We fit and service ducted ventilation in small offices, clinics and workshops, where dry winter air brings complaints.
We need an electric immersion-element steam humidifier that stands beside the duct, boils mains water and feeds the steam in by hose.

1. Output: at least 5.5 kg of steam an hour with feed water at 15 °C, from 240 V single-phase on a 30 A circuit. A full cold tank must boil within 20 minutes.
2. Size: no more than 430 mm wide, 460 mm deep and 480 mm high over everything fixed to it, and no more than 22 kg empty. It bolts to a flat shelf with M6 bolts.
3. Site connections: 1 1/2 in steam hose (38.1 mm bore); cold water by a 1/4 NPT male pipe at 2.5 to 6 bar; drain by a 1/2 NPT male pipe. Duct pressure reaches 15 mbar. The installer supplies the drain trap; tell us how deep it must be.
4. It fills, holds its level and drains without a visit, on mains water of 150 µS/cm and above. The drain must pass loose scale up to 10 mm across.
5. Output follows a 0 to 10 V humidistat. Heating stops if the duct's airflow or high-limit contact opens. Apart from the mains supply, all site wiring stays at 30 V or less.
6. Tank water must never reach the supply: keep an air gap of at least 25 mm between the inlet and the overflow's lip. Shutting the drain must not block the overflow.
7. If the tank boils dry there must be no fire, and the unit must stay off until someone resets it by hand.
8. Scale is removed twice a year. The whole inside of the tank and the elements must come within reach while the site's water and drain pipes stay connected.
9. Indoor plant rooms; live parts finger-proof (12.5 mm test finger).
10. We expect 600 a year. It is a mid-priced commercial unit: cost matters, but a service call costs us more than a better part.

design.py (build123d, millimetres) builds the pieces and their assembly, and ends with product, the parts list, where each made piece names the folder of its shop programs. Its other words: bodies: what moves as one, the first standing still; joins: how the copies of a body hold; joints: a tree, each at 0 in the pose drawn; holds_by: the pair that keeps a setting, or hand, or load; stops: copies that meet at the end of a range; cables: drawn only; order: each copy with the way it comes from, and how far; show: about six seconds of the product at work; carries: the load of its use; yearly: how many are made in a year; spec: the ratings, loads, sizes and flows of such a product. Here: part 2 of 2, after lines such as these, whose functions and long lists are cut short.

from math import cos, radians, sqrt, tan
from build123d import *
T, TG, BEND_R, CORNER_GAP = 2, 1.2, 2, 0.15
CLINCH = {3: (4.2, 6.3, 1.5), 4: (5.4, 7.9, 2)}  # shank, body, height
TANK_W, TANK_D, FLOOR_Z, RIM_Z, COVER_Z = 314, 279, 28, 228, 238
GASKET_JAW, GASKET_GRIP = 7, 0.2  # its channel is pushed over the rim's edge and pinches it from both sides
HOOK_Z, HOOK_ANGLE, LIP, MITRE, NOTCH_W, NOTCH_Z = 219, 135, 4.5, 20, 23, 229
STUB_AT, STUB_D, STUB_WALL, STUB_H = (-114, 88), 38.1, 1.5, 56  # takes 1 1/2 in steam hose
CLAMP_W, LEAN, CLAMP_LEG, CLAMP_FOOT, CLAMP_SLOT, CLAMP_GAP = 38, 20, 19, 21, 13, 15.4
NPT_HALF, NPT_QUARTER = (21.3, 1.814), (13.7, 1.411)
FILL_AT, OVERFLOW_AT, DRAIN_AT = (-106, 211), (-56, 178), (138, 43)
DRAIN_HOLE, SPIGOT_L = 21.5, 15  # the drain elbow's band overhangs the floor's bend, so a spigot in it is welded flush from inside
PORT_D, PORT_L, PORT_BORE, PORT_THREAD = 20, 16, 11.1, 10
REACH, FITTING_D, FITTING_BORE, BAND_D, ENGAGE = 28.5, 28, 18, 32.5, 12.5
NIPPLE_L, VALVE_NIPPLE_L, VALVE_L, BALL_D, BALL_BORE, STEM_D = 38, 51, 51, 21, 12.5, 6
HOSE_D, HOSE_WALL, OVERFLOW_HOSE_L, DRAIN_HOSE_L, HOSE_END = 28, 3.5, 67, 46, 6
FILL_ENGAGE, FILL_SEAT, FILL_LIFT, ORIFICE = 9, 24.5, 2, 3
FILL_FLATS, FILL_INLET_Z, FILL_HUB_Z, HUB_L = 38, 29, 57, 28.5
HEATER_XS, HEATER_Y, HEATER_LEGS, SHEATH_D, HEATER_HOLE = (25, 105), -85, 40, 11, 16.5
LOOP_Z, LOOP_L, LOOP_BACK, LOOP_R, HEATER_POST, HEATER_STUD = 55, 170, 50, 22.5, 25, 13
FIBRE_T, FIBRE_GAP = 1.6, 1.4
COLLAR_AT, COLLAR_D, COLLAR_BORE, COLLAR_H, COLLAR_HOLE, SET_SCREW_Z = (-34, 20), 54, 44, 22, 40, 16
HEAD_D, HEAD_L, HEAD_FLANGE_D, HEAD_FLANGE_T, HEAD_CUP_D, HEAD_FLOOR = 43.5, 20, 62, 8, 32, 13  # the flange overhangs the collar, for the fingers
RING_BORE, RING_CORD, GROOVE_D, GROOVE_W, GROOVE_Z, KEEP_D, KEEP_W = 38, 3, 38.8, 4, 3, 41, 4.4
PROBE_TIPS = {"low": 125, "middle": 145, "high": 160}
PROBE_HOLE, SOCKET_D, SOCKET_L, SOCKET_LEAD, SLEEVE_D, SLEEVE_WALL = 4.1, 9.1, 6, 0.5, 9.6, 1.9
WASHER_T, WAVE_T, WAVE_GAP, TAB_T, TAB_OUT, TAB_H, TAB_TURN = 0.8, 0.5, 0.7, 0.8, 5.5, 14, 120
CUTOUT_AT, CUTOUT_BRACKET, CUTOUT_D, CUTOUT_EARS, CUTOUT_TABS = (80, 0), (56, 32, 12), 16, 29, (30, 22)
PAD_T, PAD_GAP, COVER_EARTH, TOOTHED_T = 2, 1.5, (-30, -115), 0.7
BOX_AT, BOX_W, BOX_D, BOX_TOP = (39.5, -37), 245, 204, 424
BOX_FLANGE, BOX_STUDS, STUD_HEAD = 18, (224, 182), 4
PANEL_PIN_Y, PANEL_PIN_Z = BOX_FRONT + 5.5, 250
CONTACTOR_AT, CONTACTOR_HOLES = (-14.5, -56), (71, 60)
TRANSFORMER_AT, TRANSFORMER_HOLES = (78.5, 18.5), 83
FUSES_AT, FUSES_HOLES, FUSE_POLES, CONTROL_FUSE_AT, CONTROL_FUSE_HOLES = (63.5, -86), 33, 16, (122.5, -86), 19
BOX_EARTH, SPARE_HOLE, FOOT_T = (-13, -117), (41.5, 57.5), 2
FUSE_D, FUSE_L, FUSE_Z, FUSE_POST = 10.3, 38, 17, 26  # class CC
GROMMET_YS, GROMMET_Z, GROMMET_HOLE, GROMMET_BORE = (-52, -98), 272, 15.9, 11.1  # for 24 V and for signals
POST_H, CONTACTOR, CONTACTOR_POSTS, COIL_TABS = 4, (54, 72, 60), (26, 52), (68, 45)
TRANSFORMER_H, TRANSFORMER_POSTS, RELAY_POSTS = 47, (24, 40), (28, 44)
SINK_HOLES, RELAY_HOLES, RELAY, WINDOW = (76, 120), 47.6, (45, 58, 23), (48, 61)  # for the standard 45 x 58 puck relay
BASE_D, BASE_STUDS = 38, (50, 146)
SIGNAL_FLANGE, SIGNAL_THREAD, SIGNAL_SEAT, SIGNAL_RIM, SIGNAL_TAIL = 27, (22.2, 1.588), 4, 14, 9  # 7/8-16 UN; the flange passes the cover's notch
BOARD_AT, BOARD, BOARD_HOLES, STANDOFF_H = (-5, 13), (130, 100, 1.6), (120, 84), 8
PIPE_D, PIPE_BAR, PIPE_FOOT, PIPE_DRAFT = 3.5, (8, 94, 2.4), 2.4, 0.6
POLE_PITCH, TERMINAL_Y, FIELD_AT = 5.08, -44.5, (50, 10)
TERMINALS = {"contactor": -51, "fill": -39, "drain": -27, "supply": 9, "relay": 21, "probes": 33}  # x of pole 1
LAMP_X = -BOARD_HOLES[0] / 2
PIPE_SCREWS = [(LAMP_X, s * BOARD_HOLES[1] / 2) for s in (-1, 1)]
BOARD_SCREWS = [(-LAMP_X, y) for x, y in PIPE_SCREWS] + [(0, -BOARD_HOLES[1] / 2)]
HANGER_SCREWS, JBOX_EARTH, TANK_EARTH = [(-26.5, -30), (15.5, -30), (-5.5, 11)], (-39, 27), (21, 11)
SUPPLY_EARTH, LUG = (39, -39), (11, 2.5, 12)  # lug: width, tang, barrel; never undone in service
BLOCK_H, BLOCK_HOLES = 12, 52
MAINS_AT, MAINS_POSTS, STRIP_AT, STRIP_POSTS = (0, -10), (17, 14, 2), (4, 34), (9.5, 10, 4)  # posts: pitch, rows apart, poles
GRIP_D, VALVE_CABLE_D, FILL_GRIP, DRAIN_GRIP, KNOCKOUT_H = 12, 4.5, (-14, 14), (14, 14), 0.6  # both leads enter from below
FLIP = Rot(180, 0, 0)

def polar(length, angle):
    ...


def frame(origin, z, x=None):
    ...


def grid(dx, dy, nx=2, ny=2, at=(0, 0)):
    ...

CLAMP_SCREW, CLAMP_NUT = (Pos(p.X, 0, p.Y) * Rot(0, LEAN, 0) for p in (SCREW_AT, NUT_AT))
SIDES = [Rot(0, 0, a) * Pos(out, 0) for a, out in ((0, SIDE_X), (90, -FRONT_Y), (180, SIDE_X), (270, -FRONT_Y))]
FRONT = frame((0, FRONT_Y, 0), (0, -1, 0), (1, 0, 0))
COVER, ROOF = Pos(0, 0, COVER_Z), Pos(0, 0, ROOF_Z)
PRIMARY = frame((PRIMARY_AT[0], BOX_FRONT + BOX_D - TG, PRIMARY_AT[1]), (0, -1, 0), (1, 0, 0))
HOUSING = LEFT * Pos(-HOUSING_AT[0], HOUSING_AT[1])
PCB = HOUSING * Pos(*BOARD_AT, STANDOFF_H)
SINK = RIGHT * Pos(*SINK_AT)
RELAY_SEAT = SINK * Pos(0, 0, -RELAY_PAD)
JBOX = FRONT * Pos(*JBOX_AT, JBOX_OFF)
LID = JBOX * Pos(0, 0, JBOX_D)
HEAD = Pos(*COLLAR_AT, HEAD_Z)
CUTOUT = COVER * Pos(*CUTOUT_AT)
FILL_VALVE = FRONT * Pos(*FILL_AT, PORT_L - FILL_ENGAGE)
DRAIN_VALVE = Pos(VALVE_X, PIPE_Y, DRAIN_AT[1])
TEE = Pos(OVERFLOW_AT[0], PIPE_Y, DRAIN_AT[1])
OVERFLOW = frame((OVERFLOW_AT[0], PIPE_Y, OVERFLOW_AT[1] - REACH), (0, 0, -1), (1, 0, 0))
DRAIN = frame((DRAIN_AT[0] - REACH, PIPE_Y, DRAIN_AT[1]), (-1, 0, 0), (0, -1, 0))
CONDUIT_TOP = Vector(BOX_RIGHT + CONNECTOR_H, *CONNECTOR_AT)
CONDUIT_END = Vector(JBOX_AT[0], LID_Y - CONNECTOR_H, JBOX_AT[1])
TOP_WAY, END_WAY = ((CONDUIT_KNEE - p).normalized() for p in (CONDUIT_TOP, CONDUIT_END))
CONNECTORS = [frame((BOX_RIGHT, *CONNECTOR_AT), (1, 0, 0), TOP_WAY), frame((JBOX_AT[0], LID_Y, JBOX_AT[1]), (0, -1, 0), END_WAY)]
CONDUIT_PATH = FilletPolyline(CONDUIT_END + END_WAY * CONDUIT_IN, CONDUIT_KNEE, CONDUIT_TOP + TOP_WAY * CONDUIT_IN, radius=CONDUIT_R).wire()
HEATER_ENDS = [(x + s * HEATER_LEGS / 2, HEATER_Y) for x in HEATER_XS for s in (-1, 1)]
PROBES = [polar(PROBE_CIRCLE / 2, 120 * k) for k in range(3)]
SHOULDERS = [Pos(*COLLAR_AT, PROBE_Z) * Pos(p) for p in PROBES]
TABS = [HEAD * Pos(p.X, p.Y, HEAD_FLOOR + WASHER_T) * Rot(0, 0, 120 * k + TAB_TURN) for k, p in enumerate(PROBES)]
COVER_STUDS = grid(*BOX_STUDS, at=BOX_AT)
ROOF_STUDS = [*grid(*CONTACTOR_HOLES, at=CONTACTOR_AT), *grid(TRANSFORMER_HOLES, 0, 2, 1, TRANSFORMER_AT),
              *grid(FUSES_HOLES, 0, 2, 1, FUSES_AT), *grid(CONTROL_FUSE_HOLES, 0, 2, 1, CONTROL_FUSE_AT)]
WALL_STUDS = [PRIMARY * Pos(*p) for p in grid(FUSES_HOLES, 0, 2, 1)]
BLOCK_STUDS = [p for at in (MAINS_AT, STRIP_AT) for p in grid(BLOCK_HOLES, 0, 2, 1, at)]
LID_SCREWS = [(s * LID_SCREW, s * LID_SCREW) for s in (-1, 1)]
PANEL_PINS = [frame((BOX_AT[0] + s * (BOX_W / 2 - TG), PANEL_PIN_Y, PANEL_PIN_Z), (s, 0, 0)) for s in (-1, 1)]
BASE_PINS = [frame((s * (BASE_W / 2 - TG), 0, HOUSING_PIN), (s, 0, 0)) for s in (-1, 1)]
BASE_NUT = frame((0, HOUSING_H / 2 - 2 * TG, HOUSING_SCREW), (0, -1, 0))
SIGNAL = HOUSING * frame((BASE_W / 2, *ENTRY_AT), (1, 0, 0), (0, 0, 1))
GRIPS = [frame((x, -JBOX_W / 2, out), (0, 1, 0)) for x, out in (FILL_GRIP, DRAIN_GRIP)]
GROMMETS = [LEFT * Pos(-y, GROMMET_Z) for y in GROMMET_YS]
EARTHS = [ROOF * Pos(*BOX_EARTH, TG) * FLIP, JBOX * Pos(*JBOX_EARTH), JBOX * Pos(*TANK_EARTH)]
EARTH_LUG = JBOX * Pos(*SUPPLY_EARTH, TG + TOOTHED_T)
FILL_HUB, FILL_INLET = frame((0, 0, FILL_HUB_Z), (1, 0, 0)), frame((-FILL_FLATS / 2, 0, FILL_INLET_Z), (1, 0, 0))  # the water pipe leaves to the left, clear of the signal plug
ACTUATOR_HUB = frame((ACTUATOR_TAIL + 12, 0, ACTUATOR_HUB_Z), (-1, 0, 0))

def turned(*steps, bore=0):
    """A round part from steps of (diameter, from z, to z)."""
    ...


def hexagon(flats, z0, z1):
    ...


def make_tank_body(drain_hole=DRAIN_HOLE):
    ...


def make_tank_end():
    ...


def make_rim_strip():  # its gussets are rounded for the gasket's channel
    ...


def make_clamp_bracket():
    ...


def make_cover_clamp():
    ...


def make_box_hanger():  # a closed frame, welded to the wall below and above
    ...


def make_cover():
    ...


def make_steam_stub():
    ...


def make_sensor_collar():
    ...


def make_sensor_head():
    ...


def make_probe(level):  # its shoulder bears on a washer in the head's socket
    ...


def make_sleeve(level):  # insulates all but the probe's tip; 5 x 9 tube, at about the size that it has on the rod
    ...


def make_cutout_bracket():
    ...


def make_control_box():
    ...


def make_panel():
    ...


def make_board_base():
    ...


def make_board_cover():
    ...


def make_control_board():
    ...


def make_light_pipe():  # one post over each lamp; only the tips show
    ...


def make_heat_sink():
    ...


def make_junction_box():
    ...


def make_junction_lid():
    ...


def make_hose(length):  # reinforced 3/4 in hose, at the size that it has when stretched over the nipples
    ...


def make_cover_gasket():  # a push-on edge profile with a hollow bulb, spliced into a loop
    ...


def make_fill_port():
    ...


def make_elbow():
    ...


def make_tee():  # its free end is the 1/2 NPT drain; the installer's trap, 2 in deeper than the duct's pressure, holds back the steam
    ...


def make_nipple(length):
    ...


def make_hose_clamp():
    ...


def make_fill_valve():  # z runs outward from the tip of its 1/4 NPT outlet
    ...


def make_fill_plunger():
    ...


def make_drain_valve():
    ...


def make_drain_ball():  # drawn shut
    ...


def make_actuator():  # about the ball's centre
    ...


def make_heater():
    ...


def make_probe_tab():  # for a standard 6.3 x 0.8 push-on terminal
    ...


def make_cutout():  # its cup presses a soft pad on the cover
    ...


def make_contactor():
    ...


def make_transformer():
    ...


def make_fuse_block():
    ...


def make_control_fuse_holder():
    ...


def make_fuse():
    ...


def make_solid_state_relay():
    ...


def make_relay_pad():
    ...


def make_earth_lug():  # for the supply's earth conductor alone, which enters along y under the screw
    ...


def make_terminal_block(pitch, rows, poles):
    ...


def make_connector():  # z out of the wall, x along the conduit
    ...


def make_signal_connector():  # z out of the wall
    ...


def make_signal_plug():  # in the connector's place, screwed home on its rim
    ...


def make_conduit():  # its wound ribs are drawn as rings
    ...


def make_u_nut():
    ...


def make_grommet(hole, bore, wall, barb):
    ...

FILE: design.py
def make_screw(d, length, socket=False):
    across, high = {3: (5.6, 2.4), 4: (8, 3.1), 5: (8.5, 5)}[d]
    with BuildPart() as screw:
        add(turned((d, -length, 0), (across, 0, high)))
        fillet(screw.edges().sort_by(Axis.Z)[-1], 0.4 if socket else high / 2)
        if socket:
            add(hexagon(4, high / 2, high), mode=Mode.SUBTRACT)
        else:
            with Locations((0, 0, high)):
                with PolarLocations(0, 2, angular_range=180):
                    Box(d, d / 5, high, mode=Mode.SUBTRACT)
    return screw.part


def make_nut(d, flats, height, insert=0):
    with BuildPart() as nut:
        add(hexagon(flats, 0, height))
        if insert:
            add(turned((flats - 0.8, height, height + insert)))
        Hole(d / 2)
    return nut.part

def make_cover_stud():  # a hexagon bolt welded on by its head
    with BuildPart() as stud:
        add(hexagon(10, 0, STUD_HEAD))
        add(turned((6, -12, 0)))
    return stud.part


def make_clinch_nut(d):
    shank, body, height = CLINCH[d]
    return turned((shank, -0.9, 0), (body, 0, height), bore=d)


def make_o_ring(bore, cord):
    with BuildPart() as ring:
        Torus((bore + cord) / 2, cord / 2)
    return ring.part


if __name__ == "__main__":
    tank_end, rim_strip, elbow, heater = make_tank_end(), make_rim_strip(), make_elbow(), make_heater()
    bracket, clamp, u_nut, clamp_screw = make_clamp_bracket(), make_cover_clamp(), make_u_nut(), make_screw(5, 30, True)
    nipple, hose_clamp, connector, fuse = make_nipple(NIPPLE_L), make_hose_clamp(), make_connector(), make_fuse()
    m3_screw, m3_long, m4_screw, cover_stud = make_screw(3, 6), make_screw(3, 12), make_screw(4, 8), make_cover_stud()
    m4_nut, m5_nut, m6_nut, heater_nut, lock_nut = make_nut(4, 7, 3.2), make_nut(5, 8, 4.7), make_nut(6, 10, 5.2), make_nut(16, 24, 8), make_nut(NPT_HALF[0], 26, 3)
    m3_pin, m4_stud, standoff = turned((3, 0, 6)), turned((4, 0, 10)), turned((CLINCH[3][0], 0, STANDOFF_H), bore=3)
    m3_clinch, m4_clinch, grip = make_clinch_nut(3), make_clinch_nut(4), make_grommet(GRIP_D, VALVE_CABLE_D, TG, 1)
    clamp_washer, heater_washer, fibre_gasket = turned((12, 0, 1.6), bore=6.4), turned((30, 0, 3), bore=17), turned((24, 0, FIBRE_T), bore=16.2)
    grommet, m4_toothed = make_grommet(GROMMET_HOLE, GROMMET_BORE, 2 * TG, 0.4), turned((8, 0, TOOTHED_T), bore=4.3)
    m4_washer, wave_washer, m4_stiff_nut = turned((9, 0, WASHER_T), bore=4.3), turned((9, 0, WAVE_T), bore=4.3), make_nut(4, 7, 3.2, 1.8)
    probe_tab, fuse_block = make_probe_tab(), make_fuse_block()
    overflow_hose, drain_hose = OVERFLOW * Pos(0, 0, 0.5), DRAIN * Pos(0, 0, 5.5)
    assembly = Compound(children=[
        Pos() * make_tank_body(),  # Tank body-1
        *[Rot(0, 0, a) * tank_end for a in (0, 180)],  # Tank end
        *[Pos(0, 0, RIM_Z - T) * Rot(0, 0, a) * rim_strip for a in (0, 180)],  # Rim strip
        FRONT * Pos(*FILL_AT) * make_fill_port(),  # Fill port-1
        *[FRONT * Pos(*at) * Rot(0, 0, a) * elbow for at, a in ((OVERFLOW_AT, -90), (DRAIN_AT, 180))],  # Elbow
        FRONT * Pos(*DRAIN_AT) * FLIP * make_nipple(SPIGOT_L),  # Drain spigot-1
        *[side * bracket for side in SIDES],  # Clamp bracket
        Pos() * make_box_hanger(),  # Box hanger-1
        Pos(0, 0, RIM_Z - GASKET_GRIP) * make_cover_gasket(),  # Cover gasket-1
        Pos() * make_cover(),  # Cover-1
        COVER * Pos(*STUB_AT) * make_steam_stub(),  # Steam stub-1
        COVER * Pos(*COLLAR_AT) * make_sensor_collar(),  # Sensor collar-1
        CUTOUT * make_cutout_bracket(),  # Cutout bracket-1
        *[COVER * Pos(*p, STUD_HEAD) * FLIP * cover_stud for p in COVER_STUDS],  # Cover stud
        COVER * Pos(*COVER_EARTH, STUD_HEAD) * FLIP * cover_stud,  # Cover earth stud-1
        *[side * clamp for side in SIDES],  # Cover clamp
        *[side * CLAMP_NUT * u_nut for side in SIDES],  # U-nut
        *[side * CLAMP_SCREW * Pos(0, 0, T / 2) * clamp_washer for side in SIDES],  # Clamp washer
        *[side * CLAMP_SCREW * Pos(0, 0, T / 2 + 1.6) * clamp_screw for side in SIDES],  # Clamp screw
        *[Pos(x, HEATER_Y) * heater for x in HEATER_XS],  # Heater
        *[COVER * Pos(*p, -T - (FIBRE_GAP + FIBRE_T) / 2) * fibre_gasket for p in HEATER_ENDS],  # Fibre gasket
        *[COVER * Pos(*p) * heater_washer for p in HEATER_ENDS],  # Heater washer
        *[COVER * Pos(*p, 3) * heater_nut for p in HEATER_ENDS],  # Heater nut
        *[COVER * Pos(*p, HEATER_POST + z) * m5_nut for z in (0, 4.7) for p in HEATER_ENDS],  # Terminal nut
        HEAD * make_sensor_head(),  # Sensor head-1
        HEAD * Pos(0, 0, GROOVE_Z + GROOVE_W / 2) * make_o_ring(RING_BORE, RING_CORD),  # O-ring-1
        SHOULDERS[0] * make_probe("low"),  # Low probe-1
        SHOULDERS[1] * make_probe("middle"),  # Middle probe-1
        SHOULDERS[2] * make_probe("high"),  # High probe-1
        SHOULDERS[0] * make_sleeve("low"),  # Low sleeve-1
        SHOULDERS[1] * make_sleeve("middle"),  # Middle sleeve-1
        SHOULDERS[2] * make_sleeve("high"),  # High sleeve-1

        *[HEAD * Pos(p.X, p.Y, z) * m4_washer for z in (SOCKET_L - WASHER_T, HEAD_FLOOR) for p in PROBES],  # Probe washer
        *[place * probe_tab for place in TABS],  # Probe tab
        *[place * Pos(0, 0, TAB_T + (WAVE_GAP - WAVE_T) / 2) * wave_washer for place in TABS],  # Probe wave washer
        *[place * Pos(0, 0, TAB_T + WAVE_GAP) * m4_stiff_nut for place in TABS],  # Probe nut
        COVER * Pos(*COLLAR_AT) * frame((0, -KEEP_D / 2 - 8, SET_SCREW_Z), (0, -1, 0)) * turned((4, -8, 0)),  # Set screw-1
        CUTOUT * make_cutout(),  # Thermal cutout-1
        CUTOUT * turned((CUTOUT_D, 0, PAD_T)),  # Thermal pad-1
        *[CUTOUT * Pos(*p, CUTOUT_BRACKET[2] - T) * FLIP * m3_clinch for p in grid(CUTOUT_EARS, 0, 2, 1)],  # Cutout nut
        *[CUTOUT * Pos(*p, CUTOUT_BRACKET[2] + 0.8) * m3_screw for p in grid(CUTOUT_EARS, 0, 2, 1)],  # Cutout screw
        Pos() * make_control_box(),  # Control box-1
        *[COVER * Pos(*p, STUD_HEAD + TG) * m6_nut for p in COVER_STUDS],  # Box nut
        COVER * Pos(*COVER_EARTH, STUD_HEAD) * turned((11, 0, TOOTHED_T), bore=6.4),  # Cover earth washer-1
        COVER * Pos(*COVER_EARTH, STUD_HEAD + TOOTHED_T) * m6_nut,  # Cover earth nut-1
        *[ROOF * Pos(*p, TG) * FLIP * m4_stud for p in ROOF_STUDS],  # Roof stud
        *[ROOF * Pos(*p, -FOOT_T) * FLIP * m4_stiff_nut for p in ROOF_STUDS],  # Roof nut
        *[place * m4_stud for place in EARTHS[:2]],  # Earth stud
        EARTHS[2] * Pos(0, 0, -T) * m4_stud,  # Tank earth stud-1
        *[place * Pos(0, 0, TG) * m4_toothed for place in EARTHS],  # Earth washer
        *[place * Pos(0, 0, TG + TOOTHED_T) * m4_nut for place in EARTHS],  # Earth nut

        ROOF * Pos(*CONTACTOR_AT) * FLIP * make_contactor(),  # Contactor-1
        ROOF * Pos(*TRANSFORMER_AT) * FLIP * make_transformer(),  # Transformer-1
        *[place * fuse_block for place in (ROOF * Pos(*FUSES_AT) * FLIP, PRIMARY)],  # Fuse block
        *[ROOF * Pos(*p, -FUSE_Z) * Rot(90, 0, 0) * fuse for p in grid(FUSE_POLES, 0, 2, 1, FUSES_AT)],  # Main fuse
        *[PRIMARY * Pos(*p, FUSE_Z) * Rot(90, 0, 0) * fuse for p in grid(FUSE_POLES, 0, 2, 1)],  # Primary fuse
        *[place * Pos(0, 0, -TG) * m4_stud for place in WALL_STUDS],  # Wall stud
        *[place * Pos(0, 0, FOOT_T) * m4_stiff_nut for place in WALL_STUDS],  # Wall nut
        ROOF * Pos(*CONTROL_FUSE_AT) * FLIP * Rot(0, 0, 90) * make_control_fuse_holder(),  # Control fuse holder-1
        ROOF * Pos(*CONTROL_FUSE_AT, -FUSE_Z) * Rot(0, 90, 0) * fuse,  # Control fuse-1
        SINK * make_heat_sink(),  # Heat sink-1
        *[SINK * Pos(*p, -TG) * FLIP * m4_toothed for p in grid(*SINK_HOLES)],  # Sink washer
        *[SINK * Pos(*p, -TG - TOOTHED_T) * FLIP * m4_screw for p in grid(*SINK_HOLES)],  # Sink screw
        RELAY_SEAT * make_relay_pad(),  # Relay pad-1
        RELAY_SEAT * FLIP * make_solid_state_relay(),  # Solid-state relay-1
        *[RELAY_SEAT * Pos(*p, -FOOT_T) * FLIP * m4_screw for p in grid(0, RELAY_HOLES, 1, 2)],  # Relay screw
        Pos() * make_panel(),  # Panel-1
        *[place * m3_pin for place in (*PANEL_PINS, *(HOUSING * p for p in BASE_PINS))],  # Slot pin
        *[place * m3_clinch for place in (ROOF * Pos(BOX_AT[0], PANEL_PIN_Y) * FLIP, HOUSING * BASE_NUT)],  # Clinch nut M3
        *[place * Pos(0, 0, 2 * TG) * m3_screw for place in (ROOF * Pos(BOX_AT[0], PANEL_PIN_Y), HOUSING * BASE_NUT * FLIP)],  # Top screw
        HOUSING * make_board_base(),  # Board base-1
        *[HOUSING * Pos(*p, -TG) * m4_stud for p in grid(*BASE_STUDS)],  # Base stud
        *[HOUSING * Pos(*p, TG) * m4_nut for p in grid(*BASE_STUDS)],  # Base nut
        *[place * Pos(0, 0, TG) * FLIP * grommet for place in GROMMETS],  # Grommet
        *[PCB * Pos(*p, -STANDOFF_H) * standoff for p in PIPE_SCREWS + BOARD_SCREWS],  # Standoff
        PCB * make_control_board(),  # Control board-1
        *[PCB * Pos(*p, BOARD[2]) * m3_screw for p in BOARD_SCREWS],  # Board screw
        PCB * Pos(LAMP_X, 0, BOARD[2] + PIPE_FOOT) * make_light_pipe(),  # Light pipe-1
        *[PCB * Pos(*p, BOARD[2] + PIPE_FOOT + PIPE_BAR[2]) * m3_long for p in PIPE_SCREWS],  # Light pipe screw
        HOUSING * make_board_cover(),  # Board cover-1
        FILL_VALVE * make_fill_valve(),  # Fill valve-1
        FILL_VALVE * make_fill_plunger(),  # Fill plunger-1
        TEE * make_tee(),  # Tee-1
        TEE * Pos(REACH, 0) * Rot(0, 90, 0) * nipple,  # Nipple-1
        *[place * nipple for place in (OVERFLOW, DRAIN, TEE * Pos(0, 0, REACH))],  # Hose nipple
        DRAIN_VALVE * Pos(VALVE_L / 2, 0) * Rot(0, 90, 0) * make_nipple(VALVE_NIPPLE_L),  # Valve nipple-1
        DRAIN_VALVE * make_drain_valve(),  # Drain valve-1
        DRAIN_VALVE * make_drain_ball(),  # Drain ball-1
        DRAIN_VALVE * make_actuator(),  # Drain actuator-1
        overflow_hose * make_hose(OVERFLOW_HOSE_L),  # Overflow hose-1
        drain_hose * make_hose(DRAIN_HOSE_L),  # Drain hose-1
        *[overflow_hose * Pos(0, 0, z) * FLIP * Rot(0, 0, -45) * hose_clamp for z in (HOSE_END, OVERFLOW_HOSE_L - HOSE_END)],  # Hose clamp
        *[drain_hose * Pos(0, 0, z) * Rot(0, 0, 20) * hose_clamp for z in (HOSE_END, DRAIN_HOSE_L - HOSE_END)],  # Hose clamp
        JBOX * make_junction_box(),  # Junction box-1
        *[JBOX * Pos(*p, -T) * FLIP * m4_clinch for p in HANGER_SCREWS],  # Hanger nut
        *[LID * Pos(*p, -TG) * FLIP * m4_clinch for p in LID_SCREWS],  # Clinch nut M4
        *[JBOX * Pos(*p, TG) * m4_screw for p in HANGER_SCREWS],  # Hanger screw
        *[JBOX * Pos(*p) * m4_stud for p in BLOCK_STUDS],  # Block stud
        JBOX * Pos(*MAINS_AT, TG) * make_terminal_block(*MAINS_POSTS),  # Mains terminal block-1
        JBOX * Pos(*STRIP_AT, TG) * make_terminal_block(*STRIP_POSTS),  # Valve terminal block-1
        *[JBOX * Pos(*p, TG + FOOT_T) * m4_nut for p in BLOCK_STUDS],  # Block nut
        JBOX * Pos(*SUPPLY_EARTH) * turned((5, 0, 12)),  # Supply earth stud-1
        EARTH_LUG * turned((10, -TOOTHED_T, 0), bore=5.3),  # Supply earth washer-1
        EARTH_LUG * make_earth_lug(),  # Earth lug-1
        EARTH_LUG * Pos(0, 0, LUG[1]) * m5_nut,  # Supply earth nut-1
        *[JBOX * place * grip for place in GRIPS],  # Strain relief
        LID * make_junction_lid(),  # Junction lid-1
        *[LID * Pos(*p, TG) * m4_screw for p in LID_SCREWS],  # Lid screw
        *[place * connector for place in CONNECTORS],  # Conduit connector
        *[place * Pos(0, 0, -TG) * FLIP * lock_nut for place in (*CONNECTORS, SIGNAL)],  # Lock nut
        SIGNAL * make_signal_connector(),  # Signal connector-1
        SIGNAL * make_signal_plug(),  # Signal plug-1
        Pos() * make_conduit(),  # Conduit-1
    ])


# ---------------------------------------------------------------- wiring

def spot(place, *p):
    return (place * Pos(*p)).position


def wire(d, colour, *points):
    """A wire with 600 V silicone insulation, along straight runs with rounded corners."""
    points = [Vector(p) for p in points]
    ways = [(b - a).normalized() for a, b in zip(points, points[1:])]
    run = [(points[0], ways[0])]
    for a, p, b, into, out in zip(points, points[1:], points[2:], ways, ways[1:]):
        r = min(4 * d, 0.45 * (p - a).length, 0.45 * (b - p).length)
        run += [(p - into * r, into), (p + out * r, out)]
    run.append((points[-1], ways[-1]))
    return {"d": d, "finish": f"{colour} plastic", "through": [["frame", list(p), list(way)] for p, way in run]}


def lead(place, *p, way=(0, 0, 1), length=20):
    """A terminal, and the point to which its wire runs straight."""
    return [spot(place, *p), spot(place, *(Vector(*p) + Vector(way) * length))]


def from_board(block, pole, k):
    """From a pole of the board through its grommet, as the k-th wire of that bundle."""
    ends = lead(PCB, TERMINALS[block] + pole * POLE_PITCH, TERMINAL_Y, BOARD[2] + 4, way=(0, -1, 0), length=14 + k)
    lane, grommet = polar(3.3, 45 * k), GROMMETS[block in ("relay", "probes")]
    return ends + [spot(grommet, lane.X, lane.Y, z) for z in (22, -24)]


def through_conduit(k):
    """From the junction box into the control box, as the k-th of seven wires."""
    lane = Vector(4, -2, -2).rotate(Axis((0, 0, 0), (1, 1, 1)), 360 / 7 * k)
    run = [spot(CONNECTORS[1], 0, 0, -18), CONDUIT_END, *(CONDUIT_PATH @ f for f in (0.25, 0.37, 0.49, 0.61)), CONDUIT_TOP, spot(CONNECTORS[0], 0, 0, -22)]
    return [p + lane for p in run]


def link(d, colour, start, end):
    return wire(d, colour, *start, *end[::-1])


def hung(at, spots, depth, lengths):
    """The terminals of a part that hangs from the roof."""
    return [lead(ROOF * Pos(*at), *p, -depth, way=(0, 0, -1), length=length) for p, length in zip(spots, lengths)]


FUSE_TOP = FUSE_Z - FUSE_D / 2 + POST_H
mains, strip = ([lead(JBOX, *p, TG + BLOCK_H + POST_H, length=10) for p in grid(*block, at=at)] for block, at in ((MAINS_POSTS, MAINS_AT), (STRIP_POSTS, STRIP_AT)))
fuses = hung(FUSES_AT, grid(FUSE_POLES, 2 * FUSE_POST), FUSE_TOP, (45, 64, 45, 72))
poles = hung(CONTACTOR_AT, grid(*CONTACTOR_POSTS), CONTACTOR[2] + POST_H, (28, 30, 18, 18))
windings = hung(TRANSFORMER_AT, grid(*TRANSFORMER_POSTS), TRANSFORMER_H + POST_H, (40, 58, 46, 52))
fuse_in, fuse_out, line, load, primary, secondary = fuses[::2], fuses[1::2], poles[2::-2], poles[::-2], windings[::2], windings[1::2]
primary_fuses = [lead(PRIMARY, *p, FUSE_TOP, length=length) for p, length in zip(grid(FUSE_POLES, 2 * FUSE_POST), (30, 18, 42, 18))]
coil = hung(CONTACTOR_AT, grid(COIL_TABS[0], 0, 2, 1), COIL_TABS[1], (60, 60))
control_fuse = hung(CONTROL_FUSE_AT, grid(2 * FUSE_POST, 0, 2, 1), FUSE_TOP, (84, 98))
relay_posts = [lead(RELAY_SEAT, *p, -RELAY[2] - POST_H, way=(0, 0, -1)) for p in grid(*RELAY_POSTS)]
relay_load, relay_drive = relay_posts[::2], relay_posts[1::2]
heater_posts = [lead(COVER, *p, HEATER_POST + HEATER_STUD, length=14 + 8 * (k % 2)) for k, p in enumerate(HEATER_ENDS)]
cutout_tabs = [lead(CUTOUT, *p, CUTOUT_TABS[1], length=25) for p in grid(0, CUTOUT_TABS[0], 1, 2)]
probe_posts = [lead(place, TAB_OUT + TAB_T / 2, 0, TAB_H, length=30) for place in TABS]
box_earth, cover_earth, conduit_earth = lead(EARTHS[0], 0, 0, 9, length=75), lead(COVER, *COVER_EARTH, 15), lead(EARTHS[1], 0, 0, 9, length=24)
supply_earth, tank_earth = lead(EARTH_LUG, 0, 0, 9), lead(EARTHS[2], 0, 0, 7)
field = [lead(PCB, FIELD_AT[0], FIELD_AT[1] + pole * POLE_PITCH, BOARD[2] + 4, way=(1, 0, 0), length=12 + 3 * pole) for pole in range(5)]
signals = [lead(SIGNAL, 3 * (pole - 2), 0, -SIGNAL_TAIL, way=(0, 0, -1), length=11 - pole) for pole in range(5)]
fill_entry = [spot(JBOX * GRIPS[0], 0, 0, z) for z in (-16, 0, 14)]
fill_lead = [*lead(FILL_VALVE * FILL_HUB, 0, 0, HUB_L, length=20), (OVERFLOW_AT[0] + REACH, fill_entry[0].Y, fill_entry[0].Z), *fill_entry,
             *[spot(JBOX, -32, y, 40) for y in (-24, 8)]]  # it runs clear of the hot wall, the cover and its clamp
drain_lead = [spot(DRAIN_VALVE * ACTUATOR_HUB, 0, 0, 0), *[spot(JBOX * GRIPS[1], 0, 0, z) for z in (-40, 0, 14)],
              *[spot(JBOX, -38, y, 34) for y in (-24, 10)]]
cables = [
    # Each wire ends in a crimped lug or ferrule, which is left undrawn
    # Mains: terminal block, which the installer wires through the knockout, fuses, contactor, solid-state relay, heaters in parallel, and back
    *[link(4, colour, mains[2 * k] + through_conduit(2 * k), fuse_in[k]) for k, colour in enumerate(("black", "red"))],
    *[link(4, colour, fuse_out[k], line[k]) for k, colour in enumerate(("black", "red"))],
    link(4, "black", load[0], relay_load[1]),
    link(4, "black", relay_load[0], heater_posts[2]),
    link(4, "black", heater_posts[2], heater_posts[0]),
    link(4, "red", load[1], heater_posts[1]),
    link(4, "red", heater_posts[1], heater_posts[3]),
    # Earth: the wire that leaves with the cover has a stud of its own
    link(4, "green", conduit_earth + through_conduit(4), box_earth),
    link(4, "green", supply_earth, tank_earth),
    link(4, "green", box_earth, cover_earth),
    # The transformer's branch keeps the full wire size up to its own fuses
    *[link(4, colour, line[k], primary_fuses[2 * k]) for k, colour in enumerate(("black", "red"))],
    *[link(2.5, colour, primary_fuses[2 * k + 1], primary[k]) for k, colour in enumerate(("black", "red"))],
    # 24 V: transformer, fuse, board; the cut-out breaks the contactor's coil
    link(2, "yellow", secondary[1], control_fuse[0]),
    link(2, "yellow", from_board("supply", 0, 0) + [(-20, -100, 312)], control_fuse[1]),
    link(2, "white", from_board("supply", 1, 1), secondary[0]),
    link(2, "orange", from_board("contactor", 0, 2), cutout_tabs[0]),
    link(2, "orange", cutout_tabs[1], coil[1]),
    link(2, "white", from_board("contactor", 1, 3), coil[0]),
    # The valves' leads part at their block (fill, common, open, shut), so that the cover can be taken away with its conduit
    link(VALVE_CABLE_D, "grey", fill_lead, strip[1]),  # two cores drawn as one
    link(VALVE_CABLE_D, "grey", drain_lead, strip[5]),  # three cores drawn as one
    *[link(2, colour, strip[2 * k] + through_conduit(lane), from_board(block, pole, 4 + k))
      for k, (colour, lane, block, pole) in enumerate((("blue", 1, "fill", 0), ("white", 3, "drain", 0), ("brown", 5, "drain", 1), ("orange", 6, "drain", 2)))],
    # Signals, through a grommet of their own; the tank is the probes' return
    *[link(2, colour, from_board("relay", k, k) + [(-20, -70, 300), (60, -45, 325)], relay_drive[k]) for k, colour in enumerate(("brown", "white"))],
    *[link(2, colour, from_board("probes", k, 2 + k), probe_posts[k]) for k, colour in enumerate(("blue", "violet", "grey"))],
    link(2, "green", from_board("probes", 3, 5), cover_earth),
    # The signal plug holds two links, undrawn, in place of the optional airflow and high-limit switches
    *[link(2, colour, field[k], signals[k]) for k, colour in enumerate(("blue", "white", "brown", "orange", "grey"))],
]

# ---------------------------------------------------------------- product

def made(name, material, finish, **more):
    return {name: {"folder": name.lower().replace(" ", "_"), "material": material, "finish": finish, **more}}


def bought(what, finish, material, grams, *threads, **more):
    return {"bought": what, "finish": finish, "material": material, "grams": grams, "threads": list(threads), **more}


def thread(male, size, start, end):
    return {"male": male, "d": size[0], "pitch": size[1], "from": list(start), "to": list(end)}


def pipe(length, ends):
    threads = [thread(True, NPT_HALF, (0, 0, z), (0, 0, z + 15)) for z in (-ENGAGE, length - ENGAGE - 15)[:ends]]
    return bought(f"pipe nipple 1/2 NPT x {length}, threaded at {('one end', 'both ends')[ends - 1]}", SHINE, STAINLESS, length, *threads)


def copies(name, last, first=1):
    return [f"{name}-{k}" for k in range(first, last + 1)]


def put(names, way, travel=30):
    return {"put": [names] if isinstance(names, str) else names, "from": list(way), "travel": travel}


def group(name, first, *steps):
    return {"group": name, "steps": [{"put": [first] if isinstance(first, str) else first}, *steps]}


def round_the_tank(name, angle):
    """One step for each side's copy, which comes from that far above the level."""
    return [put(f"{name}-{k + 1}", Vector(1, 0).rotate(Axis.Y, -angle).rotate(Axis.Z, 90 * k)) for k in range(4)]


STAINLESS, GALVANISED, SHINE = "stainless steel 304", "galvanised steel DX51D", "stainless steel"
DUCT_BAR, LEVELS = 0.015, [level.title() for level in PROBE_TIPS]
X, Y, Z = Vector(1, 0, 0), Vector(0, 1, 0), Vector(0, 0, 1)
FILL_UNIT = "solenoid fill valve with strainer and 2 l/min flow regulator, 1/4 NPT, inlet opposite the leads, 24 V AC 8 W, normally closed by its own spring"
DRAIN_UNIT = "motorised ball valve 1/2 NPT for water to 120 C, 24 V AC 3 W, self-locking gear motor with end stops"
A2 = {"material": STAINLESS, "finish": SHINE}
HARD = {"material": "stainless steel 420", "finish": SHINE}  # hard enough to clinch in 304, and passivated with it
pieces = {}
for name in ("Tank body", "Tank end", "Rim strip", "Clamp bracket", "Box hanger", "Cover", "Steam stub", "Sensor collar", "Cutout bracket", "Cover clamp"):
    pieces |= made(name, STAINLESS, SHINE)
for level in LEVELS:
    pieces |= made(f"{level} probe", "stainless steel 316", SHINE) | made(f"{level} sleeve", "silicone", "white rubber")
for name in ("Control box", "Panel", "Board base", "Board cover", "Junction box", "Junction lid"):
    pieces |= made(name, GALVANISED, "galvanised steel")
for name in ("Overflow hose", "Drain hose"):
    pieces |= made(name, "rubber EPDM", "#85858a plastic")
pieces |= made("Sensor head", "PTFE", "white plastic") | made("Heat sink", "aluminium 6063-T6", "aluminium")
pieces |= made("Light pipe", "PC", "clear") | made("Control board", "FR4", "green plastic")
pieces |= {name: {"bought": size} for size, names in {
    "ISO7045 M3x6": ("Cutout screw", "Top screw", "Board screw"), "ISO7045 M3x12": ("Light pipe screw",),
    "ISO7045 M4x8": ("Sink screw", "Relay screw", "Hanger screw", "Lid screw"),
    "ISO4032 M4": ("Earth nut", "Base nut", "Block nut"), "ISO10511 M4": ("Roof nut", "Wall nut"),
    "ISO4032 M6": ("Box nut", "Cover earth nut"), "ISO4035 M16x1.5": ("Heater nut",), "ISO7089 M16": ("Heater washer",),
    "ISO7089 M6": ("Clamp washer",),
    "STUD M4x10": ("Roof stud", "Wall stud", "Earth stud", "Base stud", "Block stud"), "STUD M5x12": ("Supply earth stud",),
    "ISO4032 M5": ("Supply earth nut",), "STUD M3x6": ("Slot pin",), "STANDOFF M3x8": ("Standoff",),
    "CLINCH M3": ("Clinch nut M3",), "CLINCH M4": ("Clinch nut M4",)}.items() for name in names}
pieces |= {
    "Cover stud": {"bought": "ISO4017 M6x12", **A2},
    "Cover earth stud": {"bought": "ISO4017 M6x12", **A2},
    "Clamp screw": {"bought": "ISO4762 M5x30", **A2},
    "Set screw": {"bought": "ISO4026 M4x8", **A2},
    "Terminal nut": {"bought": "ISO4032 M5", **A2},
    "Probe nut": {"bought": "ISO10511 M4", **A2},
    "Probe wave washer": {"bought": "DIN137 M4", "material": "stainless spring steel 301", "finish": SHINE},  # follows the head as it swells and creeps
    "Probe tab": bought("tab terminal 6.3 x 0.8 with M4 eye, bent 90 degrees", "tin", "brass C260", 1),
    "Probe washer": {"bought": "ISO7089 M4", **A2},
    "Cutout nut": {"bought": "CLINCH M3", **HARD},

    "Hanger nut": {"bought": "CLINCH M4", **HARD},
    "Tank earth stud": {"bought": "STUD M4x10", **HARD},
    "O-ring": {"bought": f"ORING {RING_BORE}x{RING_CORD}", "material": "rubber EPDM"},
    "Thermal pad": bought("self-adhesive soft thermal gap pad 16 x 2, 3 W/mK, to 200 C", "grey rubber", "silicone", 1),
    "Relay pad": bought("graphite thermal interface pad 45 x 58 x 0.2 for a puck relay, 0.1 K/W", "dark grey paint", "graphite", 1),
    **dict.fromkeys(("Earth washer", "Sink washer"), bought("toothed lock washer DIN 6798 M4", "zinc steel", "spring steel", 0.2)),  # the sink is earthed through its screws
    "Supply earth washer": bought("toothed lock washer DIN 6798 M5", "zinc steel", "spring steel", 0.3),
    "Earth lug": bought("screw earth terminal lug for 2.5 to 16 mm2, M5 eye", "tin", "copper", 14),
    "Cover earth washer": bought("toothed lock washer DIN 6798 M6", "zinc steel", "spring steel", 0.4),
    "Cover gasket": bought("push-on edge seal profile for 2 mm sheet, hollow bulb 10 x 10, wall 1.5, silicone 50 Shore A, spliced", "red rubber", "silicone", 85),
    "U-nut": bought("clip-on U-nut M5 for 2 mm sheet", "zinc steel", "spring steel", 4, thread(False, (5, 0.8), (0, 0, -1), (0, 0, -6.5)), flexible=True),
    "Heater": bought("tubular immersion heater 240 V 2500 W, 11 mm alloy sheath, legs unheated for 130, M16 x 1.5 bushings", SHINE, "stainless steel 316", 600,
                     *[thread(True, size, (x, 0, COVER_Z + z0), (x, 0, COVER_Z + z1)) for x in (-HEATER_LEGS / 2, HEATER_LEGS / 2)
                       for size, z0, z1 in (((16, 1.5), -1, 16), ((5, 0.8), HEATER_POST, HEATER_POST + HEATER_STUD))]),
    "Fibre gasket": bought("fibre sealing washer 16 x 24 x 1.6 for steam", "red rubber", "rubber EPDM with aramid fibre", 1),
    "Thermal cutout": bought("bimetal thermal cut-out 120 C, manual reset, 250 V 10 A", "black plastic", "bakelite", 12),
    "Contactor": bought("contactor 2-pole 240 V 30 A, coil 24 V AC 6 VA", "black plastic", "bakelite", 400),
    "Transformer": bought("safety transformer 240 V to 24 V AC 40 VA with thermal fuse", "blackened steel", "steel", 950),
    "Fuse block": bought("fuse holder 2-pole for 10 x 38, 600 V 30 A", "black plastic", "bakelite", 70),
    "Control fuse holder": bought("fuse holder 1-pole for 10 x 38, 600 V 30 A", "black plastic", "bakelite", 30),
    "Main fuse": bought("fuse 10 x 38, 600 V 30 A", "white plastic", "ceramic", 8),
    "Primary fuse": bought("slow fuse 10 x 38, 600 V 0.5 A", "white plastic", "ceramic", 8),
    "Control fuse": bought("fuse 10 x 38, 600 V 2 A", "white plastic", "ceramic", 8),
    "Solid-state relay": bought("solid-state relay 240 V 50 A, input 3 to 32 V", "black plastic", "PBT-GF30 V0", 90),
    "Mains terminal block": bought("mains supply terminal block 2-pole 240 V 40 A", "black plastic", "bakelite", 45),
    "Valve terminal block": bought("barrier terminal block 4-pole, 9.5 pitch, for 24 V", "black plastic", "bakelite", 25),
    "Grommet": bought("nylon snap bushing for a 15.9 hole, 11.1 bore", "black plastic", "PA6", 1),
    "Strain relief": bought("strain relief grommet for 4.5 cable in a 12 hole", "black rubber", "rubber EPDM", 1),
    "Fill port": bought("weld-on half coupling 1/4 NPT", SHINE, STAINLESS, 25, thread(False, NPT_QUARTER, (0, 0, PORT_L), (0, 0, PORT_L - PORT_THREAD))),
    "Elbow": bought("pipe elbow 1/2 NPT, 90 degrees", SHINE, STAINLESS, 120, thread(False, NPT_HALF, (REACH, 0, REACH), (REACH - ENGAGE - 1, 0, REACH)),
                    thread(False, NPT_HALF, (0, 0, 0), (0, 0, ENGAGE + 1))),
    "Tee": bought("pipe tee 1/2 NPT", SHINE, STAINLESS, 170, *[thread(False, NPT_HALF, way * REACH, way * (REACH - ENGAGE - 1)) for way in (-X, X, Z)]),
    "Nipple": pipe(NIPPLE_L, 2),
    "Hose nipple": pipe(NIPPLE_L, 1),
    "Valve nipple": pipe(VALVE_NIPPLE_L, 1),
    "Drain spigot": pipe(SPIGOT_L, 1),
    "Hose clamp": bought("worm-drive hose clamp 20 to 32", SHINE, STAINLESS, 18),
    "Fill valve": bought(FILL_UNIT, SHINE, STAINLESS, 380, thread(True, NPT_QUARTER, (0, 0, 0), (0, 0, 13)), thread(False, NPT_QUARTER, FILL_INLET.position, spot(FILL_INLET, 0, 0, PORT_THREAD))),
    "Fill plunger": bought(FILL_UNIT, SHINE, "stainless steel 430", 15),
    "Drain valve": bought(DRAIN_UNIT, "#6c6c98 paint", "brass CW617N", 190, *[thread(False, NPT_HALF, way * VALVE_L / 2, way * (VALVE_L / 2 - ENGAGE - 0.5)) for way in (-X, X)]),
    "Drain ball": bought(DRAIN_UNIT, SHINE, "stainless steel 316", 25),
    "Drain actuator": bought(DRAIN_UNIT, "#62628c plastic", "PA6-GF30 V0", 230),
    "Conduit connector": bought("90 degree clamp connector for 1/2 in flexible conduit", "zinc", "zinc", 70, thread(True, NPT_HALF, (0, 0, 0), (0, 0, -9))),
    "Signal connector": bought("5-pole panel connector 7/8-16 UN with pins, leads and 1/2 NPT mounting thread", "zinc", "zinc", 45,
                               thread(True, NPT_HALF, (0, 0, 0), (0, 0, -SIGNAL_TAIL)), thread(True, SIGNAL_THREAD, (0, 0, SIGNAL_SEAT), (0, 0, SIGNAL_RIM))),
    "Signal plug": bought("5-pole cable plug 7/8-16 UN with screw terminals and screwed ring", "black plastic", "PA6", 40,
                          thread(False, SIGNAL_THREAD, (0, 0, SIGNAL_SEAT + 0.5), (0, 0, SIGNAL_RIM))),
    "Lock nut": bought("conduit lock nut 1/2 in", "zinc steel", "steel", 5, thread(False, NPT_HALF, (0, 0, 0), (0, 0, 3))),  # a straight pipe thread
    "Conduit": bought("flexible steel conduit 1/2 in", "zinc steel", "galvanised steel", 90, flexible=True),
}

joins = [
    *[[c, "Tank body-1", "weld"] for c in (*copies("Tank end", 2), *copies("Rim strip", 2), "Fill port-1", "Elbow-1", "Drain spigot-1", "Clamp bracket-2", "Clamp bracket-4", "Box hanger-1")],  # all welds are TIG
    ["Drain spigot-1", "Elbow-2", "weld"],  # screwed in dry and sealed round the mouth
    *[[c, f"Tank end-{k}", "weld"] for k in (1, 2) for c in (f"Rim strip-{k}", f"Clamp bracket-{2 * k - 1}")],
    *[[c, "Cover-1", "weld"] for c in ("Steam stub-1", "Sensor collar-1", "Cutout bracket-1", *copies("Cover stud", 4), "Cover earth stud-1")],
    # Studs, standoffs and nuts are self-clinching: the sheet flows into a groove under the head
    *[[c, "Control box-1", "press"] for c in (*copies("Roof stud", 10), *copies("Wall stud", 2), "Earth stud-1", *copies("Base stud", 4), *copies("Slot pin", 2), "Clinch nut M3-1")],
    *[[c, "Board base-1", "press"] for c in (*copies("Standoff", 5), *copies("Slot pin", 4, 3), "Clinch nut M3-2")],
    *[[c, "Junction box-1", "press"] for c in (*copies("Block stud", 4), "Earth stud-2", "Supply earth stud-1", *copies("Clinch nut M4", 2))],
    *[[c, "Box hanger-1", "press"] for c in (*copies("Hanger nut", 3), "Tank earth stud-1")],
    *[[c, "Cutout bracket-1", "press"] for c in copies("Cutout nut", 2)],
    *[["Cover gasket-1", c, "clamp"] for c in ("Tank body-1", *copies("Rim strip", 2))],
    *[[f"U-nut-{k}", f"Clamp bracket-{k}", "clamp"] for k in range(1, 5)],
    *[[f"Hose clamp-{k}", "Overflow hose-1" if k < 3 else "Drain hose-1", "clamp"] for k in range(1, 5)],
    *[[c, "Overflow hose-1", "clamp"] for c in ("Hose nipple-1", "Hose nipple-3")],
    *[[c, "Drain hose-1", "clamp"] for c in ("Hose nipple-2", "Valve nipple-1")],
    *[[c, "Conduit-1", "clamp"] for c in copies("Conduit connector", 2)],
    *[[c, f"Fuse block-{k}", "snap"] for k, name in enumerate(("Main fuse", "Primary fuse"), 1) for c in copies(name, 2)],
    ["Control fuse-1", "Control fuse holder-1", "snap"],
    *[[c, wall, "snap"] for c in copies("Grommet", 2) for wall in ("Control box-1", "Board base-1")],
    *[[f"{level} sleeve-1", f"{level} probe-1", "press"] for level in LEVELS],
    ["Thermal pad-1", "Cover-1", "glue"],
    ["O-ring-1", "Sensor head-1", "snap"],  # stretched into its groove
]

order = [
    {"put": ["Tank body-1"]}, group("drain port", "Elbow-2", put("Drain spigot-1", Y)), put("@drain port", -Y),
    put("Tank end-1", X), put("Tank end-2", -X), put(copies("Rim strip", 2), Z),
    put(["Fill port-1", "Elbow-1"], -Y), *round_the_tank("Clamp bracket", 0),
    group("hanger", "Box hanger-1", put([*copies("Hanger nut", 3), "Tank earth stud-1"], Y, 12)), put("@hanger", -Y),
    *[group(f"heater {k}", f"Heater-{k}", put(copies("Fibre gasket", 2 * k, 2 * k - 1), Z, 50)) for k in (1, 2)],
    *[group(f"{level} probe", f"{level} probe-1", put(f"{level} sleeve-1", Z, 125), put(f"Probe washer-{k}", Z)) for k, level in enumerate(LEVELS, 1)],
    group("sensor", "Sensor head-1", put("O-ring-1", -Z, 10), *[put(f"@{level} probe", -Z) for level in LEVELS],
          put(copies("Probe washer", 6, 4), Z), *[put(copies(name, 3), Z) for name in ("Probe tab", "Probe wave washer", "Probe nut")]),
    group("base", "Board base-1", put(copies("Standoff", 5), X, 12), put("Slot pin-3", -Y, 10), put("Slot pin-4", Y, 10), put("Clinch nut M3-2", -Z, 10),
          put("Signal connector-1", -Y), put("Lock nut-3", Y)),
    group("control box", "Control box-1", put([*copies("Roof stud", 10), "Earth stud-1"], Z), put([*copies("Base stud", 4), "Slot pin-1"], X), put("Slot pin-2", -X),
          put(copies("Wall stud", 2), Y), put("Clinch nut M3-1", -Z), put("Heat sink-1", X), put(copies("Sink washer", 4), -X), put(copies("Sink screw", 4), -X),
          put("Relay pad-1", -X), put("Solid-state relay-1", -X), put(copies("Relay screw", 2), -X),
          put("Fuse block-2", -Y), put(copies("Wall nut", 2), -Y),
          {"put": ["Contactor-1", "Transformer-1", "Fuse block-1", "Control fuse holder-1"], "path": [-Z * 20, -Y * 200]},
          put("Earth washer-1", -Z), put([*copies("Roof nut", 10), "Earth nut-1"], -Z), put([*copies("Main fuse", 2), "Control fuse-1"], -Z),
          put("Conduit connector-1", X), put("Lock nut-1", -X),
          put("@base", -X), put(copies("Base nut", 4), -X, 45), put(copies("Grommet", 2), -X, 45), put("Control board-1", -X, 45),
          put(copies("Board screw", 3), -X, 45), put("Light pipe-1", -X, 45), put(copies("Light pipe screw", 2), -X, 45)),
    group("cutout bracket", "Cutout bracket-1", put(copies("Cutout nut", 2), -Z, 12)),
    group("cover", "Cover-1", put(["Steam stub-1", "Sensor collar-1", *copies("Cover stud", 4), "Cover earth stud-1"], Z), put("@cutout bracket", Z),
          put("@heater 1", -Z, 70), put("@heater 2", -Z, 70), put(copies("Heater washer", 4), Z, 45), put(copies("Heater nut", 4), Z, 45),
          put(copies("Terminal nut", 4), Z), put(copies("Terminal nut", 8, 5), Z), put("@sensor", Z, 150), put("Set screw-1", -Y, 10),
          put("Thermal pad-1", Z), put(["Thermal cutout-1", "Cover earth washer-1"], Z), put([*copies("Cutout screw", 2), "Cover earth nut-1"], Z), put("@control box", Z, 60), put(copies("Box nut", 4), Z, 15)),
    put("Cover gasket-1", Z), put("@cover", Z, 200),
    *round_the_tank("U-nut", -LEAN), *round_the_tank("Cover clamp", HOOK_ANGLE - 90),
    *round_the_tank("Clamp washer", 90 - LEAN), *round_the_tank("Clamp screw", 90 - LEAN),
    put(["Fill valve-1", "Fill plunger-1"], -Y), put("Hose nipple-1", -Z), put("Hose nipple-2", -X),
    put("Overflow hose-1", -Z, 40), put("Hose clamp-1", -Z, 70), put("Drain hose-1", -X, 40), put(copies("Hose clamp", 4, 3), -X, 50),
    group("drain", ["Drain valve-1", "Drain ball-1", "Drain actuator-1"], put("Valve nipple-1", X), put("Nipple-1", -X), put("Tee-1", -X), put("Hose nipple-3", Z),
          put("Hose clamp-2", Z)),
    put("@drain", -X, 40),  # the overflow hose is bent over its nipple and into the slack clamp
    group("junction box", "Junction box-1", put([*copies("Block stud", 4), "Earth stud-2", "Supply earth stud-1"], Y),
          *[{"put": [f"Clinch nut M4-{k}"], "path": [Y * 5, X * s * 20, -Y * 20]} for k, s in ((1, 1), (2, -1))],
          put(["Mains terminal block-1", "Valve terminal block-1", "Earth washer-2", "Supply earth washer-1"], -Y, 60), put("Earth lug-1", -Y, 60),
          put([*copies("Block nut", 4), "Earth nut-2", "Supply earth nut-1"], -Y, 60), put(copies("Strain relief", 2), -Z)),
    put("@junction box", -Y), put([*copies("Hanger screw", 3), "Earth washer-3"], -Y, 60), put("Earth nut-3", -Y, 60),
    group("conduit", "Junction lid-1", put("Conduit connector-2", -Y), put("Lock nut-2", Y), put("Conduit-1", END_WAY, 40)),
    put("@conduit", TOP_WAY, 40), put(copies("Lid screw", 2), -Y),  # the conduit gives a little to the upper screw's head
    put(copies("Primary fuse", 2), -Y, 200), put("Board cover-1", -X, 45), put("Signal plug-1", -Y), put("Panel-1", Z, 200), put(copies("Top screw", 2), Z),
]

product = {
    "name": "Electric immersion-element steam humidifier",
    "yearly": 600,
    "pieces": pieces,
    "bodies": {"frame": ["Tank body-1"], "plunger": ["Fill plunger-1"], "ball": ["Drain ball-1"]},
    "joins": joins,
    "joints": [
        {"name": "fill", "type": "slide", "on": "frame", "moves": "plunger", "at": spot(FILL_VALVE, 0, 0, FILL_SEAT), "axis": -Y, "range": [0, FILL_LIFT], "holds_by": ["Fill valve-1", "Fill plunger-1"]},  # the unit's own spring shuts it
        {"name": "drain", "type": "hinge", "on": "frame", "moves": "ball", "at": DRAIN_VALVE.position, "axis": Z, "range": [0, 90], "holds_by": ["Drain actuator-1", "Drain ball-1"]},
    ],
    "stops": [{"joint": "fill", "at": at, "between": ["Fill plunger-1", "Fill valve-1"]} for at in (0, FILL_LIFT)],
    "carries": [{"on": ["Tank body-1"], "newtons": 122}],
    "cables": cables,
    "order": order,
    "show": [{"light": True, "seconds": 0.5}, {"move": {"fill": FILL_LIFT}, "seconds": 1}, {"move": {"fill": 0}, "seconds": 1},
             {"move": {"drain": 90}, "seconds": 2}, {"move": {"drain": 0}, "seconds": 1.5}],
    "spec": {
        "volts": 240, "watts": 5000, "ip": 20, "hot": {"Heater-1": 110, "Heater-2": 110}, "size": [None, None, 425], "grams": 19000,
        "mates": [["Tee-1", "1/2 NPT"], ["Fill valve-1", "1/4 NPT"]],
        "loads": [{"in": c, "bar": DUCT_BAR} for c in ("Tank body-1", "Cover-1")],  # the tank is open to the duct
        "flows": [
            {"of": "water", "bar": 6.6, "in": spot(FILL_VALVE * FILL_INLET, 0, 0, 4), "out": spot(FILL_VALVE, 0, 0, 2), "open": {"fill": FILL_LIFT}, "shut": {"fill": 0}, "bore": 2},
            {"of": "water", "bar": 2 * DUCT_BAR, "in": spot(FRONT, *DRAIN_AT, -1), "out": spot(TEE, 3 - REACH, 0, 0), "open": {"drain": 90}, "bore": 12},
            {"of": "water", "bar": DUCT_BAR, "in": spot(FRONT, *OVERFLOW_AT, -1), "out": spot(TEE, 3 - REACH, 0, 0), "bore": 14},
            {"of": "steam", "bar": DUCT_BAR, "in": [*STUB_AT, COVER_Z - 1], "out": [*STUB_AT, COVER_Z + STUB_H - 3], "bore": 34},
        ],
    },
}
